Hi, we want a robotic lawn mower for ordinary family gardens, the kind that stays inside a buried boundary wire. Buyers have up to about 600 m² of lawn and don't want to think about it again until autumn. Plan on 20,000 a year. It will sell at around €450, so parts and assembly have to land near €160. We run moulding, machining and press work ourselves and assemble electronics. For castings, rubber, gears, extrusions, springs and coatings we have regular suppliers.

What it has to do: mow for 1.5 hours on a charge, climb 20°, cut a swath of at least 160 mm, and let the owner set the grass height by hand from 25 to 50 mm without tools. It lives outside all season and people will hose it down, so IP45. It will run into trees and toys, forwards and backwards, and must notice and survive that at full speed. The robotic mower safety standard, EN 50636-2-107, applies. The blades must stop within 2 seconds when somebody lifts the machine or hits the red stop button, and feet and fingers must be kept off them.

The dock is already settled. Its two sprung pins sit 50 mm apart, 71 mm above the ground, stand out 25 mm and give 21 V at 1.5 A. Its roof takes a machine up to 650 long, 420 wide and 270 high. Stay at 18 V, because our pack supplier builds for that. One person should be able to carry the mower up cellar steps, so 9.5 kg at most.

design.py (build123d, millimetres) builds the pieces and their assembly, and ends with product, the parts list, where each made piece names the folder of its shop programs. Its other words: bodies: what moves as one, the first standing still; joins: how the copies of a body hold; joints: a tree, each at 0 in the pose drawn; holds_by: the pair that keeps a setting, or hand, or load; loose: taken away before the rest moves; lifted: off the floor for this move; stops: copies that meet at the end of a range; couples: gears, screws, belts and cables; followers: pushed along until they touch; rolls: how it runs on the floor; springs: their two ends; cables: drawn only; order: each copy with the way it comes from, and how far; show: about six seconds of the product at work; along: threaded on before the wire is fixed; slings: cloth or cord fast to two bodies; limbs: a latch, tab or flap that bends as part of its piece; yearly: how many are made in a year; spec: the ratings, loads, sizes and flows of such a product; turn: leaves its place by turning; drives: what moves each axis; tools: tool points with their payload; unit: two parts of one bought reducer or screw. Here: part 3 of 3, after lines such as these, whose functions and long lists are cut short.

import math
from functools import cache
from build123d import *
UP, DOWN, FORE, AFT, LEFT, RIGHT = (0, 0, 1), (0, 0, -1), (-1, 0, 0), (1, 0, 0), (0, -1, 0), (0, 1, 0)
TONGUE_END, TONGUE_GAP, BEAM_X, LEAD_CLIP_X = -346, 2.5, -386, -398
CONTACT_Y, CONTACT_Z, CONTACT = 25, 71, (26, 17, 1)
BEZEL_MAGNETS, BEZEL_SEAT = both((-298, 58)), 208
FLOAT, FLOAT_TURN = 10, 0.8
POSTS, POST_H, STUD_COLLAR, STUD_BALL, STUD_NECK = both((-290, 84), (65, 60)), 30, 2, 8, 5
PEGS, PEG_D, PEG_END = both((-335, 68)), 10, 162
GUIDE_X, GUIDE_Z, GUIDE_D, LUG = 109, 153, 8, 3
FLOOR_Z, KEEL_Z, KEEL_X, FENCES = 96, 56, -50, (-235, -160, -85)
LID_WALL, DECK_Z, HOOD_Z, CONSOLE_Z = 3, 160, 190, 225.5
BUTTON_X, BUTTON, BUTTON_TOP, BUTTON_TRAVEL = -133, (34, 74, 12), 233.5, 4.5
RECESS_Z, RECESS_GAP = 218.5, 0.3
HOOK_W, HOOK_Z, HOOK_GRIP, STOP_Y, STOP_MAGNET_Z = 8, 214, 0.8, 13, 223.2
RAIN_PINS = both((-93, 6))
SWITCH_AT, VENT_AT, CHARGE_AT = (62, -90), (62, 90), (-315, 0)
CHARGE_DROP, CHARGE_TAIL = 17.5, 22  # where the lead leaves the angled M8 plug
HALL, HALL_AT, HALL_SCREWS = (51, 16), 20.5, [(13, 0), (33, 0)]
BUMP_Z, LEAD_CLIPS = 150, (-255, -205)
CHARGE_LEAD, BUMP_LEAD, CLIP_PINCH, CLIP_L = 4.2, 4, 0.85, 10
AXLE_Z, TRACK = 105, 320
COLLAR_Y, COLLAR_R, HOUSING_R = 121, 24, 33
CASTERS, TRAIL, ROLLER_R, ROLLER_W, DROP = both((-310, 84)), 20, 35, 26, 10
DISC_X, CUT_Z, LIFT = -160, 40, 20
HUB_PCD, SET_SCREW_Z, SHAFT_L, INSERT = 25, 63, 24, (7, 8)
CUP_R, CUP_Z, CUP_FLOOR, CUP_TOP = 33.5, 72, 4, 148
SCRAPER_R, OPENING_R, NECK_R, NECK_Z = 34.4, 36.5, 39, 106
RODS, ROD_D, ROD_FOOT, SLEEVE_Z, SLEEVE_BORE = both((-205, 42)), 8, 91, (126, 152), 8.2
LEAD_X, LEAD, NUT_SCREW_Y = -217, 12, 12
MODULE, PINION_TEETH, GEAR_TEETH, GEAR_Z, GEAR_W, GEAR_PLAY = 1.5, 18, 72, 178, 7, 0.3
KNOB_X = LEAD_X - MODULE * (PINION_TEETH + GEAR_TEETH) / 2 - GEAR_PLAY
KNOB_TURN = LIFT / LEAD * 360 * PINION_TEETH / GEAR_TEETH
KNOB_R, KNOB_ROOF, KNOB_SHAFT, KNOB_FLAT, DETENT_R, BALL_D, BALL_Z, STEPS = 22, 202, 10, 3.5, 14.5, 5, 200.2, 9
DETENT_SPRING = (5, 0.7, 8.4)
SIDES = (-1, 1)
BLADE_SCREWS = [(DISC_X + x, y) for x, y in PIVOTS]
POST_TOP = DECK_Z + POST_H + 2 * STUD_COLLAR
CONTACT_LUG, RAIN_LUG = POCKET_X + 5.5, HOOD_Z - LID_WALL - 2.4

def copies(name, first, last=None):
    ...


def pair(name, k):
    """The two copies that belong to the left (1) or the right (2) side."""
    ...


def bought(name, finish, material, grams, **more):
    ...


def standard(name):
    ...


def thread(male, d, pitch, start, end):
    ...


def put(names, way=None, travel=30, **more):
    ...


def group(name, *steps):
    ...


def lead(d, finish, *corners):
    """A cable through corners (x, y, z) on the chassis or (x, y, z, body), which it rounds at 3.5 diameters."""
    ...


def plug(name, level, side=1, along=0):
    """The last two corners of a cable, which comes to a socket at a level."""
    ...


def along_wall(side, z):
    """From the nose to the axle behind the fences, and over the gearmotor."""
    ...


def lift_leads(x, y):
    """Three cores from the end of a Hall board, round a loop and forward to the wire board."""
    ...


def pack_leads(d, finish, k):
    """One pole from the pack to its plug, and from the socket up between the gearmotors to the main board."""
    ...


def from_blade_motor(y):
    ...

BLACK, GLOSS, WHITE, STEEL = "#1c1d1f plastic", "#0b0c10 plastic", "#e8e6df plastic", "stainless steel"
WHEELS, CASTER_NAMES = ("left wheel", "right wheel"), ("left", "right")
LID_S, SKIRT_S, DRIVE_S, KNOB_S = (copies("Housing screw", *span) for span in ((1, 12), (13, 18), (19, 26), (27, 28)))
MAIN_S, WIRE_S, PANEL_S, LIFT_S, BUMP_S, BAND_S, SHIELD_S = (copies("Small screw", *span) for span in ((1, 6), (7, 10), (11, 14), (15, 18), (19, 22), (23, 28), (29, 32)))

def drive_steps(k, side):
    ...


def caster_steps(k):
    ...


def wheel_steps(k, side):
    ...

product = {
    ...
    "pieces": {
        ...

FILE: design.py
        "Ball stud": bought("ball stud 8 mm with thread-forming shank 4 x 10", STEEL, "stainless steel 304", 4, threads=[thread(True, 4, -1.4, [0, 0, 0], [0, 0, -10])]),
        "Ring terminal": bought("ring terminal DIN 46234 3-1", "tin", "copper", 0.5),
        "Contact stud": bought("weld stud ISO 13918 M3 x 10", "nickel", "brass C260", 0.7, threads=[thread(True, 3, 0.5, [0, 0, 1.5], [0, 0, 10])]),
        "Screw seal": bought("bonded seal M4, 7 x 1", "black rubber", "rubber NBR", 0.2),
        "Electrode seal": bought("bonded seal M3, 7.5 x 1", "black rubber", "rubber NBR", 0.2),
        "Knob washer": bought("washer DIN 9021 M4", STEEL, "stainless steel 304", 0.8),
        "Bellows tie": bought("cable tie 3.6 x 300", WHITE, "PA6", 1.3),
        "Cup tie": bought("cable tie 3.6 x 250", WHITE, "PA6", 1.1),
        "Vent": bought("membrane vent M12 x 1.5", BLACK, "PA6", 3, threads=[thread(True, 12, 1.5, [0, 0, 0], [0, 0, -10])]),
        "Locknut M12": {"bought": "ISO4035 M12x1.5"},
        "Charging socket": bought("panel socket M8, 2 poles, IP67, 4 A, with sealed mounting thread M12 x 1.5", "nickel", "brass C360", 10,
                                  threads=[thread(True, 12, 1.5, [0, 0, 0], [0, 0, -10]), thread(True, 8, 1, [0, 0, 3], [0, 0, 10])]),
        "Charging plug": bought("angled plug M8 with coupling nut, 2 poles, IP67, 4 A, moulded on its lead", BLACK, "PA6", 6, threads=[thread(False, 8, 1, [0, 0, 3.5], [0, 0, 10])]),
        "Main switch": bought("latching push switch M12, IP67, 24 V 3 A", BLACK, "PA6", 5, threads=[thread(True, 12, 1.5, [0, 0, 0], [0, 0, -14])]),
        "Magnet": {"bought": "MAGNET 6x3"},
        "Housing O-ring": {"bought": "ORING 50x2"},
        "Knob O-ring": {"bought": "ORING 10x1.5"},
        "Blade insert": bought("moulded-in threaded bush DIN 16903 M4 x 8, hexagonal, open", "brass", "brass C360", 1.8, threads=[thread(False, 4, 0.7, [0, 0, 0], [0, 0, INSERT[1]])]),
        **{f"Axle bearing {ring} ring": bought("sealed ball bearing 6901-2RS", "steel", "steel", grams) for ring, grams in (("inner", 4), ("outer", 7))},
        **{f"Inboard bearing {ring} ring": bought("sealed ball bearing 6802-2RS", "steel", "steel", grams) for ring, grams in (("inner", 3), ("outer", 4.5))},
        **{f"Roller bearing {ring} ring": bought("stainless sealed ball bearing 626-2RS", STEEL, "stainless steel 420", grams) for ring, grams in (("inner", 2.5), ("outer", 5.5))},
        # Every M4 screw, the blade screws and the pinion's screw carry a thread-locking patch, which the standard names leave out
        **{name: standard(size) for name, size in {
            "Housing screw": "TAPPING 3.9x13", "Hatch screw": "TAPPING 3.9x16", "Small screw": "TAPPING 2.9x9.5", "Flange screw": "TAPPING 2.9x13", "Guide screw": "TAPPING 3.9x38", "Gearmotor screw": "ISO4762 M4x50",
            "Screw M4": "ISO7380 M4x10", "Rain electrode": "ISO7045 M3x10", "Hub set screw": "ISO4026 M4x6", "Nut M3": "ISO4032 M3", "Pinion screw": "ISO7045 M3x6",
            "Spindle nut": "ISO7040 M6", "Wheel nut": "ISO7040 M8", "Washer M3": "ISO7089 M3", "Washer M6": "ISO7089 M6", "Washer M8": "ISO7089 M8", "Axle pin": "ISO2338 3x16", "Spindle clip": "DIN6799 6",
            "Roller clip": "DIN6799 5", "Detent ball": "BALL 5"}.items()},
    },
    "bodies": {
        "chassis": ["Tub-1"],
        "shell": ["Shell-1", "Band-1", "Skirt-1", *BAND_S, *SKIRT_S, *copies("Ball stud", 5, 8), *copies("Magnet", 3, 6), *(c for name in ("Contact", "Contact stud", "Washer M3", "Ring terminal") for c in copies(name, 1, 2)), *copies("Nut M3", 1, 4)],
        "bezel": ["Bezel-1", *copies("Magnet", 7, 8)],
        **{name: [f"{piece}-{k}" for piece in ("Wheel", "Tyre", "Wheel cap", "Wheel nut", "Washer M8", "Axle", "Axle pin", "Gearmotor shaft", "Inboard bearing inner ring", "Axle bearing inner ring")] for k, name in enumerate(WHEELS, 1)},
        **{f"{side} caster": [f"{piece}-{k}" for piece in ("Caster fork", "Caster spindle", "Washer M6", "Spindle nut", "Spindle clip", "Magnet", "Roller pin", "Roller clip")] + pair("Roller spacer", k) + pair("Roller bearing inner ring", k) for k, side in enumerate(CASTER_NAMES, 1)},
        **{f"{side} roller": [f"Roller-{k}", *pair("Roller bearing outer ring", k)] for k, side in enumerate(CASTER_NAMES, 1)},
        "carriage": ["Motor cup-1", "Blade motor-1", "Shield-1", "Lead nut-1", "Cup tie-1", "Housing O-ring-3", *copies("Flange screw", 1, 2), *copies("Screw M4", 1, 4), *SHIELD_S],
        "disc": ["Blade disc-1", "Blade hub-1", "Hub set screw-1", "Blade motor shaft-1", *copies("Screw M4", 5, 8), *copies("Blade screw", 1, 3), *copies("Blade insert", 1, 3)],
        **{f"blade {k}": [f"Blade-{k}"] for k in (1, 2, 3)},
        "lead screw": ["Lead screw-1", "Pinion-1", "Washer M3-3", "Pinion screw-1"],
        "knob": ["Knob-1", "Knob gear-1", "Knob washer-1", *KNOB_S],
        "detent": ["Detent ball-1"],
        "button": ["Stop button-1", *copies("Magnet", 9, 10)],
    },
    "joins": [
        *([f"{a}-{k}", f"{b}-{k}", how] for k in (1, 2) for a, b, how in (
            ("Tyre", "Wheel", "overmould"), ("Wheel cap", "Wheel", "snap"), ("Axle pin", "Axle", "press"), ("Shaft seal", "Axle housing", "press"), ("Contact stud", "Contact", "weld"), ("Magnet", "Caster spindle", "glue"),
            ("Inboard bearing inner ring", "Axle", "press"), ("Axle bearing inner ring", "Axle", "press"))),
        *([ring, f"Roller-{k}", "press"] for k in (1, 2) for ring in pair("Roller bearing outer ring", k)),
        *([c, "Tub-1", "press"] for c in copies("Guide rod", 1, 2)),
        *(["Blade disc-1", c, "overmould"] for c in copies("Blade insert", 1, 3)),
        *([f"Shell post-{k}", f"Ball stud-{k}", "snap"] for k in range(1, 5)),
        *([c, "Shell-1", "glue"] for c in copies("Magnet", 3, 6)), *([c, "Bezel-1", "glue"] for c in copies("Magnet", 7, 8)), *([c, "Stop button-1", "glue"] for c in copies("Magnet", 9, 10)),
        ["Lens-1", "Lid-1", "glue"], ["Battery pad-1", "Hatch-1", "glue"], ["Battery pad-2", "Tub-1", "glue"], ["Keymat-1", "Lid-1", "glue"],
        ["Bellows tie-1", "Bellows-1", "clamp"], ["Cup tie-1", "Bellows-1", "clamp"], ["Battery socket-1", "Tub-1", "snap"], ["Battery plug-1", "Battery socket-1", "snap"],
    ],
    "joints": [
        *({"name": name, "type": "hinge", "on": "chassis", "moves": name, "at": [0, side * COLLAR_Y, AXLE_Z], "axis": LEFT} for name, side in zip(WHEELS, SIDES)),
        {"name": "cutting height", "type": "slide", "on": "chassis", "moves": "carriage", "at": [RODS[0][0], 0, CUP_TOP], "axis": UP, "range": [-LIFT, LIFT]},
        {"name": "disc", "type": "hinge", "on": "carriage", "moves": "disc", "at": [DISC_X, 0, CUP_Z + CUP_FLOOR], "axis": DOWN},
        *({"name": f"blade {k}", "type": "hinge", "on": "disc", "moves": f"blade {k}", "at": [*p, CUT_Z], "axis": UP} for k, p in enumerate(BLADE_SCREWS, 1)),
        *({"name": f"{side} caster", "type": "turn-slide", "on": "chassis", "moves": f"{side} caster", "at": [*p, FLOOR_Z], "axis": UP, "range": {"slide": [-DROP, 0], "turn": [-180, 180]}, "lifted": True, "holds_by": "load"} for side, p in zip(CASTER_NAMES, CASTERS)),
        *({"name": f"{side} roller", "type": "hinge", "on": f"{side} caster", "moves": f"{side} roller", "at": [x + TRAIL, y, ROLLER_R], "axis": LEFT} for side, (x, y) in zip(CASTER_NAMES, CASTERS)),
        # The shell also gives a little up and down on its rubber posts
        {"name": "shell", "type": "turn-slide", "on": "chassis", "moves": "shell", "at": [GUIDE_X + FLOAT + LUG / 2, 0, GUIDE_Z], "axis": AFT, "about": UP,
         "range": {"slide": [-FLOAT, FLOAT], "turn": [-FLOAT_TURN, FLOAT_TURN]}, "holds_by": ["Shell post-1", "Ball stud-5"]},
        {"name": "bezel", "type": "slide", "on": "shell", "moves": "bezel", "at": [BEZEL_MAGNETS[0][0], 0, BEZEL_SEAT], "axis": UP, "range": [0, 60], "loose": True},
        {"name": "knob", "type": "hinge", "on": "chassis", "moves": "knob", "at": [KNOB_X, 0, HOOD_Z], "axis": UP, "range": [-KNOB_TURN, KNOB_TURN], "holds_by": ["Detent ball-1", "Knob-1"]},
        {"name": "lead screw", "type": "hinge", "on": "chassis", "moves": "lead screw", "at": [LEAD_X, 0, NECK_Z], "axis": DOWN},
        {"name": "detent", "type": "slide", "on": "chassis", "moves": "detent", "at": [KNOB_X + DETENT_R, 0, BALL_Z], "axis": UP, "range": [-1, 0]},
        {"name": "stop button", "type": "slide", "on": "chassis", "moves": "button", "at": [BUTTON_X, 0, RECESS_Z], "axis": DOWN, "range": [0, BUTTON_TRAVEL]},  # it also rocks on its hooks
    ],
    "stops": [
        *({"joint": joint, "at": side * end, "between": ["Knob-1", "Lid-1"]} for joint, end in (("knob", KNOB_TURN), ("cutting height", LIFT)) for side in SIDES),
        *({"joint": f"{side} caster.slide", "at": 0, "between": [f"Caster spindle-{k}", f"Caster bush-{k}"]} for k, side in enumerate(CASTER_NAMES, 1)),
        *({"joint": f"{side} caster.slide", "at": -DROP, "between": [f"Spindle clip-{k}", f"Caster bush-{k}"]} for k, side in enumerate(CASTER_NAMES, 1)),
        {"joint": "shell.slide", "at": -FLOAT, "between": ["Shell-1", "Lid-1"]}, {"joint": "shell.slide", "at": FLOAT, "between": ["Shell-1", "Guide sleeve-1"]},
        {"joint": "stop button", "at": 0, "between": ["left hook", "Lid-1"]}, {"joint": "stop button", "at": BUTTON_TRAVEL, "between": ["Stop button-1", "Lid-1"]},
    ],
    # Guide rods, lead screw and its foot, gears, knob shaft and detent ball go in with a film of PTFE grease for plastics, which is kept off the bellows
    "couples": [
        {"follows": "lead screw", "drive": "knob", "ratio": GEAR_TEETH / PINION_TEETH, "between": ["Pinion-1", "Knob gear-1"]},
        {"follows": "cutting height", "drive": "lead screw", "ratio": LEAD / 360, "between": ["Lead nut-1", "Lead screw-1"], "unit": True},
    ],
    "followers": [{"joint": "detent", "between": ["Detent ball-1", "Knob-1"], "toward": 1}],
    "springs": [
        {"copy": "Button spring-1", "from": ["chassis", [BUTTON_X, 0, RECESS_Z]], "to": ["button", [BUTTON_X, 0, BUTTON_TOP - 3]]},
        {"copy": "Detent spring-1", "from": ["chassis", [KNOB_X + DETENT_R, 0, HOOD_Z]], "to": ["detent", [KNOB_X + DETENT_R, 0, HOOD_Z + DETENT_SPRING[2]]]},
        *({"copy": f"Shell post-{k}", "from": ["chassis", [*p, DECK_Z + STUD_COLLAR]], "to": ["shell", [*p, POST_TOP - STUD_COLLAR]]} for k, p in enumerate(POSTS, 1)),
    ],
    "limbs": [{"name": f"{name} hook", "of": "Stop button-1", "box": [[-HOOK_W, min(ys), HOOK_Z - 4], [HOOK_W, max(ys), RECESS_Z + BUTTON_TRAVEL - 0.1]],
               "at": [0, side * (BUTTON[1] / 2 - 0.7), RECESS_Z + BUTTON_TRAVEL], "axis": [-side, 0, 0], "range": [0, 6]} for name, side, ys in (("left", -1, (-34, -40)), ("right", 1, (34, 40)))],
    "slings": [["Bellows-1", "chassis", "carriage"]],  # a rubber bellows, which folds between its two cuffs and stops nothing
    "rolls": {"along": FORE, "wheels": [*([name, f"Tyre-{k}"] for k, name in enumerate(WHEELS, 1)), *([f"{side} roller", f"Roller-{k}"] for k, side in enumerate(CASTER_NAMES, 1))]},
    "drives": [
        *({"joint": name, "by": [f"Gearmotor-{k}", f"Gearmotor shaft-{k}"], "rated": 2.5, "peak": 5, "speed": 180} for k, name in enumerate(WHEELS, 1)),
        {"joint": "disc", "by": ["Blade motor-1", "Blade motor shaft-1"], "rated": 0.15, "peak": 0.3, "speed": 18600},
    ],
    "tools": [{"on": "Blade disc-1", "at": [DISC_X, 0, CUT_Z], "payload_kg": 0}],

    # Rails, all on the main board
    #   VBAT, 18 V (15 to 21): from the battery through a 10 A fuse. The dock charges it with 1.5 A through the nose contacts, a 3 A fuse, a diode, a MOSFET and a shunt.
    #     The MOSFET is off unless the controller turns it on, which it does between 0 and 45 C at the pack's thermistor and until the current has fallen to 0.2 A.
    #   VMOT, 18 V, 9.6 A peak: from VBAT through a MOSFET and a 16 A relay in series. The relay closes dry, the MOSFET then ramps the rail up at 2.2 A.
    #     The controller reads VMOT, and proves each of the two alone before a start. A suppressor diode clamps the rail.
    #   5 V, 1 A: a step-down converter behind the main switch, fed by pack or dock; relay, buzzer, the blade motor's Hall sensors.
    #   3.3 V, 0.6 A: a regulator on 5 V; controller and tilt sensor, and through a 0.5 A fuse the encoders, panel board, wire board and sensor boards.
    # Each wheel: a DRV8871 limited to 1.8 A, which is 5 N m, six cores with the encoder.
    # Blade: an AMT49413 drives six MOSFETs and limits them to 6 A by a 20 milliohm shunt; three cores, and five for its Hall sensors.
    # Stop: each of the button's two magnets lies over a linear Hall sensor, and its channel runs only between 8 and 20 mT (15 at rest, 23 and more when pressed anywhere).
    #   So a lost or reversed magnet, a dead sensor or a broken core stops the mower too. Each channel clears a latch of its own, either latch opens both MOSFET and relay,
    #   and the controller, which reads both channels, sets the latches again only after the start keys.
    # Brakes, which need no controller: the blade driver shorts its motor unless released, and the open relay ties VMOT to a 2.2 ohm resistor, which stops the disc in 2 s
    #   even when switched off. While VMOT is dead, four MOSFETs short the wheel motors.
    # Wire coils and two lift sensors: wire board and nose cable. Keys, lamps, rain electrodes and two three-axis collision sensors: panel board and its cable.
    "cables": [
        # The pack's lead lies in the room ahead of it, and plugs into the socket in that room's roof
        *(core for d, finish, k in ((2.4, "red rubber", 1), (2.4, "black rubber", 0), (1.2, "white rubber", -1)) for core in pack_leads(d, finish, k)),
        lead(3, "black rubber", (*SWITCH_AT, KEEL_Z + 22), (*SWITCH_AT, 135), *plug("switch", 135)),
        # The contacts' two cores run into one round lead, which the skirt grips; its bend takes up the shell's float, and it plugs in under the tub
        *(lead(1.6, finish, *((x, side * y, CONTACT_Z, "shell") for x, y in ((CONTACT_LUG + 1.6, CONTACT_Y - 11), (CONTACT_LUG + 1.6, 0.85), (-410, 0.85)))) for side, finish in zip(SIDES, ("black rubber", "red rubber"))),
        lead(CHARGE_LEAD, "black rubber", (-410, 0, CONTACT_Z, "shell"), (LEAD_CLIP_X + 14, 0, CONTACT_Z, "shell"), *((x, y, FLOOR_Z - CHARGE_DROP) for x, y in ((-350, 38), (CHARGE_AT[0], 38), (CHARGE_AT[0], CHARGE_TAIL)))),
        lead(4.2, "black rubber", (*CHARGE_AT, FLOOR_Z + 10), (*CHARGE_AT, 126), *along_wall(1, 107), *plug("charger", 136)),
        *(lead(4.2, "black rubber", (0, side * 10, AXLE_Z + 18), (0, side * 10, 146), *plug("wheel", 146, side)) for side in SIDES),
        lead(4.5, "black rubber", *from_blade_motor(-22), *plug("blade", 143)),
        lead(3, "grey rubber", *from_blade_motor(-3), *plug("blade halls", 134)),
        lead(4.2, "grey rubber", *plug("trunk", 132)[::-1], (-295, -26, 132), *along_wall(-1, 107), *plug("nose", 136)),
        *(core for place in CASTERS for core in lift_leads(*place)),
        # The collision boards plug into the panel board with four cores each, so that one cable alone joins lid and tub
        *(lead(BUMP_LEAD, "grey rubber", (x + HALL_AT + HALL[0] / 2, y, BUMP_Z + 2), (-178, y, BUMP_Z + 2), (-160, side * 52, BUMP_Z + 2), (-160, side * 52, 181), *plug("bump", 181, side)) for side, (x, y) in zip(SIDES, PEGS)),
        lead(4.2, "grey rubber", *plug("console", 190)[::-1], (-118, 24, 179), (-96, 30, 151), (-70, 30, 151), (-70, 85, 151), (-35, 85, 151), (-35, 40, 151), *plug("panel", 151)),  # its loop lets the lid be set aside
        *(lead(1.4, "white rubber", *plug("rain", 198, 1, side)[::-1], (-200, side * 10, 198), (-135, side * 10, 198), (-118, y, RAIN_LUG - 1.6), (x - 11, y, RAIN_LUG - 1.6)) for side, (x, y) in zip(SIDES, RAIN_PINS)),
    ],
    "order": [
        put("Tub-1"), put("Battery socket-1", UP, 15), *drive_steps(1, -1), *drive_steps(2, 1), *caster_steps(1), *caster_steps(2),
        put(copies("Hall board", 1, 2), UP), put(LIFT_S, UP, 15),
        put(["Main switch-1", "Vent-1", "Charging socket-1"], DOWN, 25), put(copies("Locknut M12", 1, 3), UP, 15), put(copies("Guide rod", 1, 2), UP, 25),
        group("carriage", put("Motor cup-1"), put("Housing O-ring-3", UP, 80), put(["Blade motor-1", "Blade motor shaft-1"], UP, 110), put(copies("Screw M4", 1, 4), DOWN, 20), put("Blade hub-1", DOWN), put("Screw M4-8", DOWN, 15), put("Hub set screw-1", AFT, 35),
              put("Lead nut-1", UP, 20), put(copies("Flange screw", 1, 2), UP, 20), put("Bellows-1", DOWN, 100), put("Cup tie-1", in_place="tied")),
        put("Lead screw-1", UP, 20), put("@carriage", UP, 140), put("Bellows tie-1", in_place="tied"),
        group("bridge", put("Bridge-1"), put("Knob gear-1", UP, 15), put("Knob washer-1", DOWN, 10), put(KNOB_S[0], DOWN, 20)), put("@bridge", UP, 20), put(copies("Screw M4", 9, 10), UP, 15),
        put("Pinion-1", UP, 15), put("Washer M3-3", UP, 10), put("Pinion screw-1", UP, 15),
        put(["Main board-1", "Wire board-1"], UP, 45), put(MAIN_S + WIRE_S, UP, 15), put("Lid gasket-1", UP, 10),
        group("button", put("Stop button-1"), put(copies("Magnet", 9, 10), DOWN, 20)),
        group("lid", put("Lid-1"), put("Lens-1", UP, 10), put("Button spring-1", UP, 15), put("@button", UP, 25), put("Keymat-1", DOWN), put("Panel board-1", DOWN), put(PANEL_S, DOWN, 15),
              put(copies("Electrode seal", 1, 2), UP, 10), put(copies("Rain electrode", 1, 2), UP, 15), put(copies("Nut M3", 5, 6), DOWN, 15), put(copies("Ring terminal", 3, 4), DOWN, 15), put(copies("Nut M3", 7, 8), DOWN, 15),
              put(copies("Bump board", 1, 2), DOWN, 15), put(BUMP_S, DOWN, 15), put(copies("Ball stud", 1, 4), UP, 15), put(copies("Shell post", 1, 4), UP, 15)),
        put("@lid", UP, 70), put(LID_S, UP, 20),
        put("Knob O-ring-1", UP, 15), put("Detent spring-1", UP, 15), put("Detent ball-1", UP, 10), put("Knob-1", UP), put(KNOB_S[1], UP, 20),
        put("Battery pad-2", DOWN, 50), put("Battery-1", DOWN, 50), put("Battery plug-1", DOWN, 25), group("hatch", put("Hatch-1"), put("Battery pad-1", UP, 10), put("Hatch gasket-1", UP, 10)), put("@hatch", DOWN, 15), put(copies("Hatch screw", 1, 6), DOWN, 30),
        put("Shield-1", DOWN), put(SHIELD_S, DOWN, 15),
        # The inserts are in the disc when it leaves its mould
        group("disc", put("Blade disc-1"), put(copies("Blade insert", 1, 3), DOWN, 12), put(copies("Blade", 1, 3), DOWN, 10), put(copies("Blade screw", 1, 3), DOWN, 15)), put("@disc", DOWN, 20), put(copies("Screw M4", 5, 7), DOWN, 15),
        *wheel_steps(1, -1), *wheel_steps(2, 1),
        *(group(f"contact {k}", put(f"Contact-{k}"), put(f"Contact stud-{k}", AFT, 15)) for k in (1, 2)),
        group("skirt", put("Skirt-1"), put("@contact 1", FORE, 25), put("@contact 2", FORE, 25), put(copies("Washer M3", 1, 2), AFT, 12), put(copies("Nut M3", 1, 2), AFT, 12),
              put(copies("Ring terminal", 1, 2), AFT, 12), put(copies("Nut M3", 3, 4), AFT, 12)),
        group("shell", put("Shell-1"), put("Band-1", DOWN, 200), put(BAND_S, DOWN, 15), put(copies("Ball stud", 5, 8), DOWN, 15), put(copies("Magnet", 3, 4), DOWN, 10), put(copies("Magnet", 5, 6), UP, 20)),
        put("@shell", UP, 220), put("Guide sleeve-1", AFT, 30), put("Guide screw-1", AFT, 40), put("@skirt", DOWN, 70), put(SKIRT_S, DOWN, 20), put("Charging plug-1", DOWN, 15),
        group("bezel", put("Bezel-1"), put(copies("Magnet", 7, 8), DOWN, 10)), put("@bezel", UP, 40),
    ],
    "show": [
        {"move": {"knob": -KNOB_TURN}, "seconds": 1},
        {"move": {"roll": 600, "disc": 2880}, "seconds": 2.5, "steady": True},
        {"move": {"shell.slide": FLOAT}, "seconds": 0.3},
        {"move": {"shell.slide": 0, "roll": 350, "disc": 4320, "left caster.turn": 180, "right caster.turn": 180}, "seconds": 1.2},
        {"move": {"stop button": BUTTON_TRAVEL}, "seconds": 0.3},
        {"move": {"stop button": 0, "knob": KNOB_TURN}, "seconds": 1},
    ],
    "spec": {"grams": 8200, "size": [598, 364, 244], "volts": 18, "watts": 45, "ip": 45, "run_hours": 1.5,
             "work": [{"drive": "knob", "by": "hand", "out": "cutting height", "travel": 2 * LIFT, "newtons": 12}],
             "loads": [*({"joint": name, "newton_metres": 5} for name in WHEELS), {"joint": "disc", "newton_metres": 0.3}, {"joint": "stop button", "newtons": 50},
                       {"joint": "knob", "newton_metres": 2}, {"on": "Caster fork-1", "newtons": 100, "way": AFT}]},
}
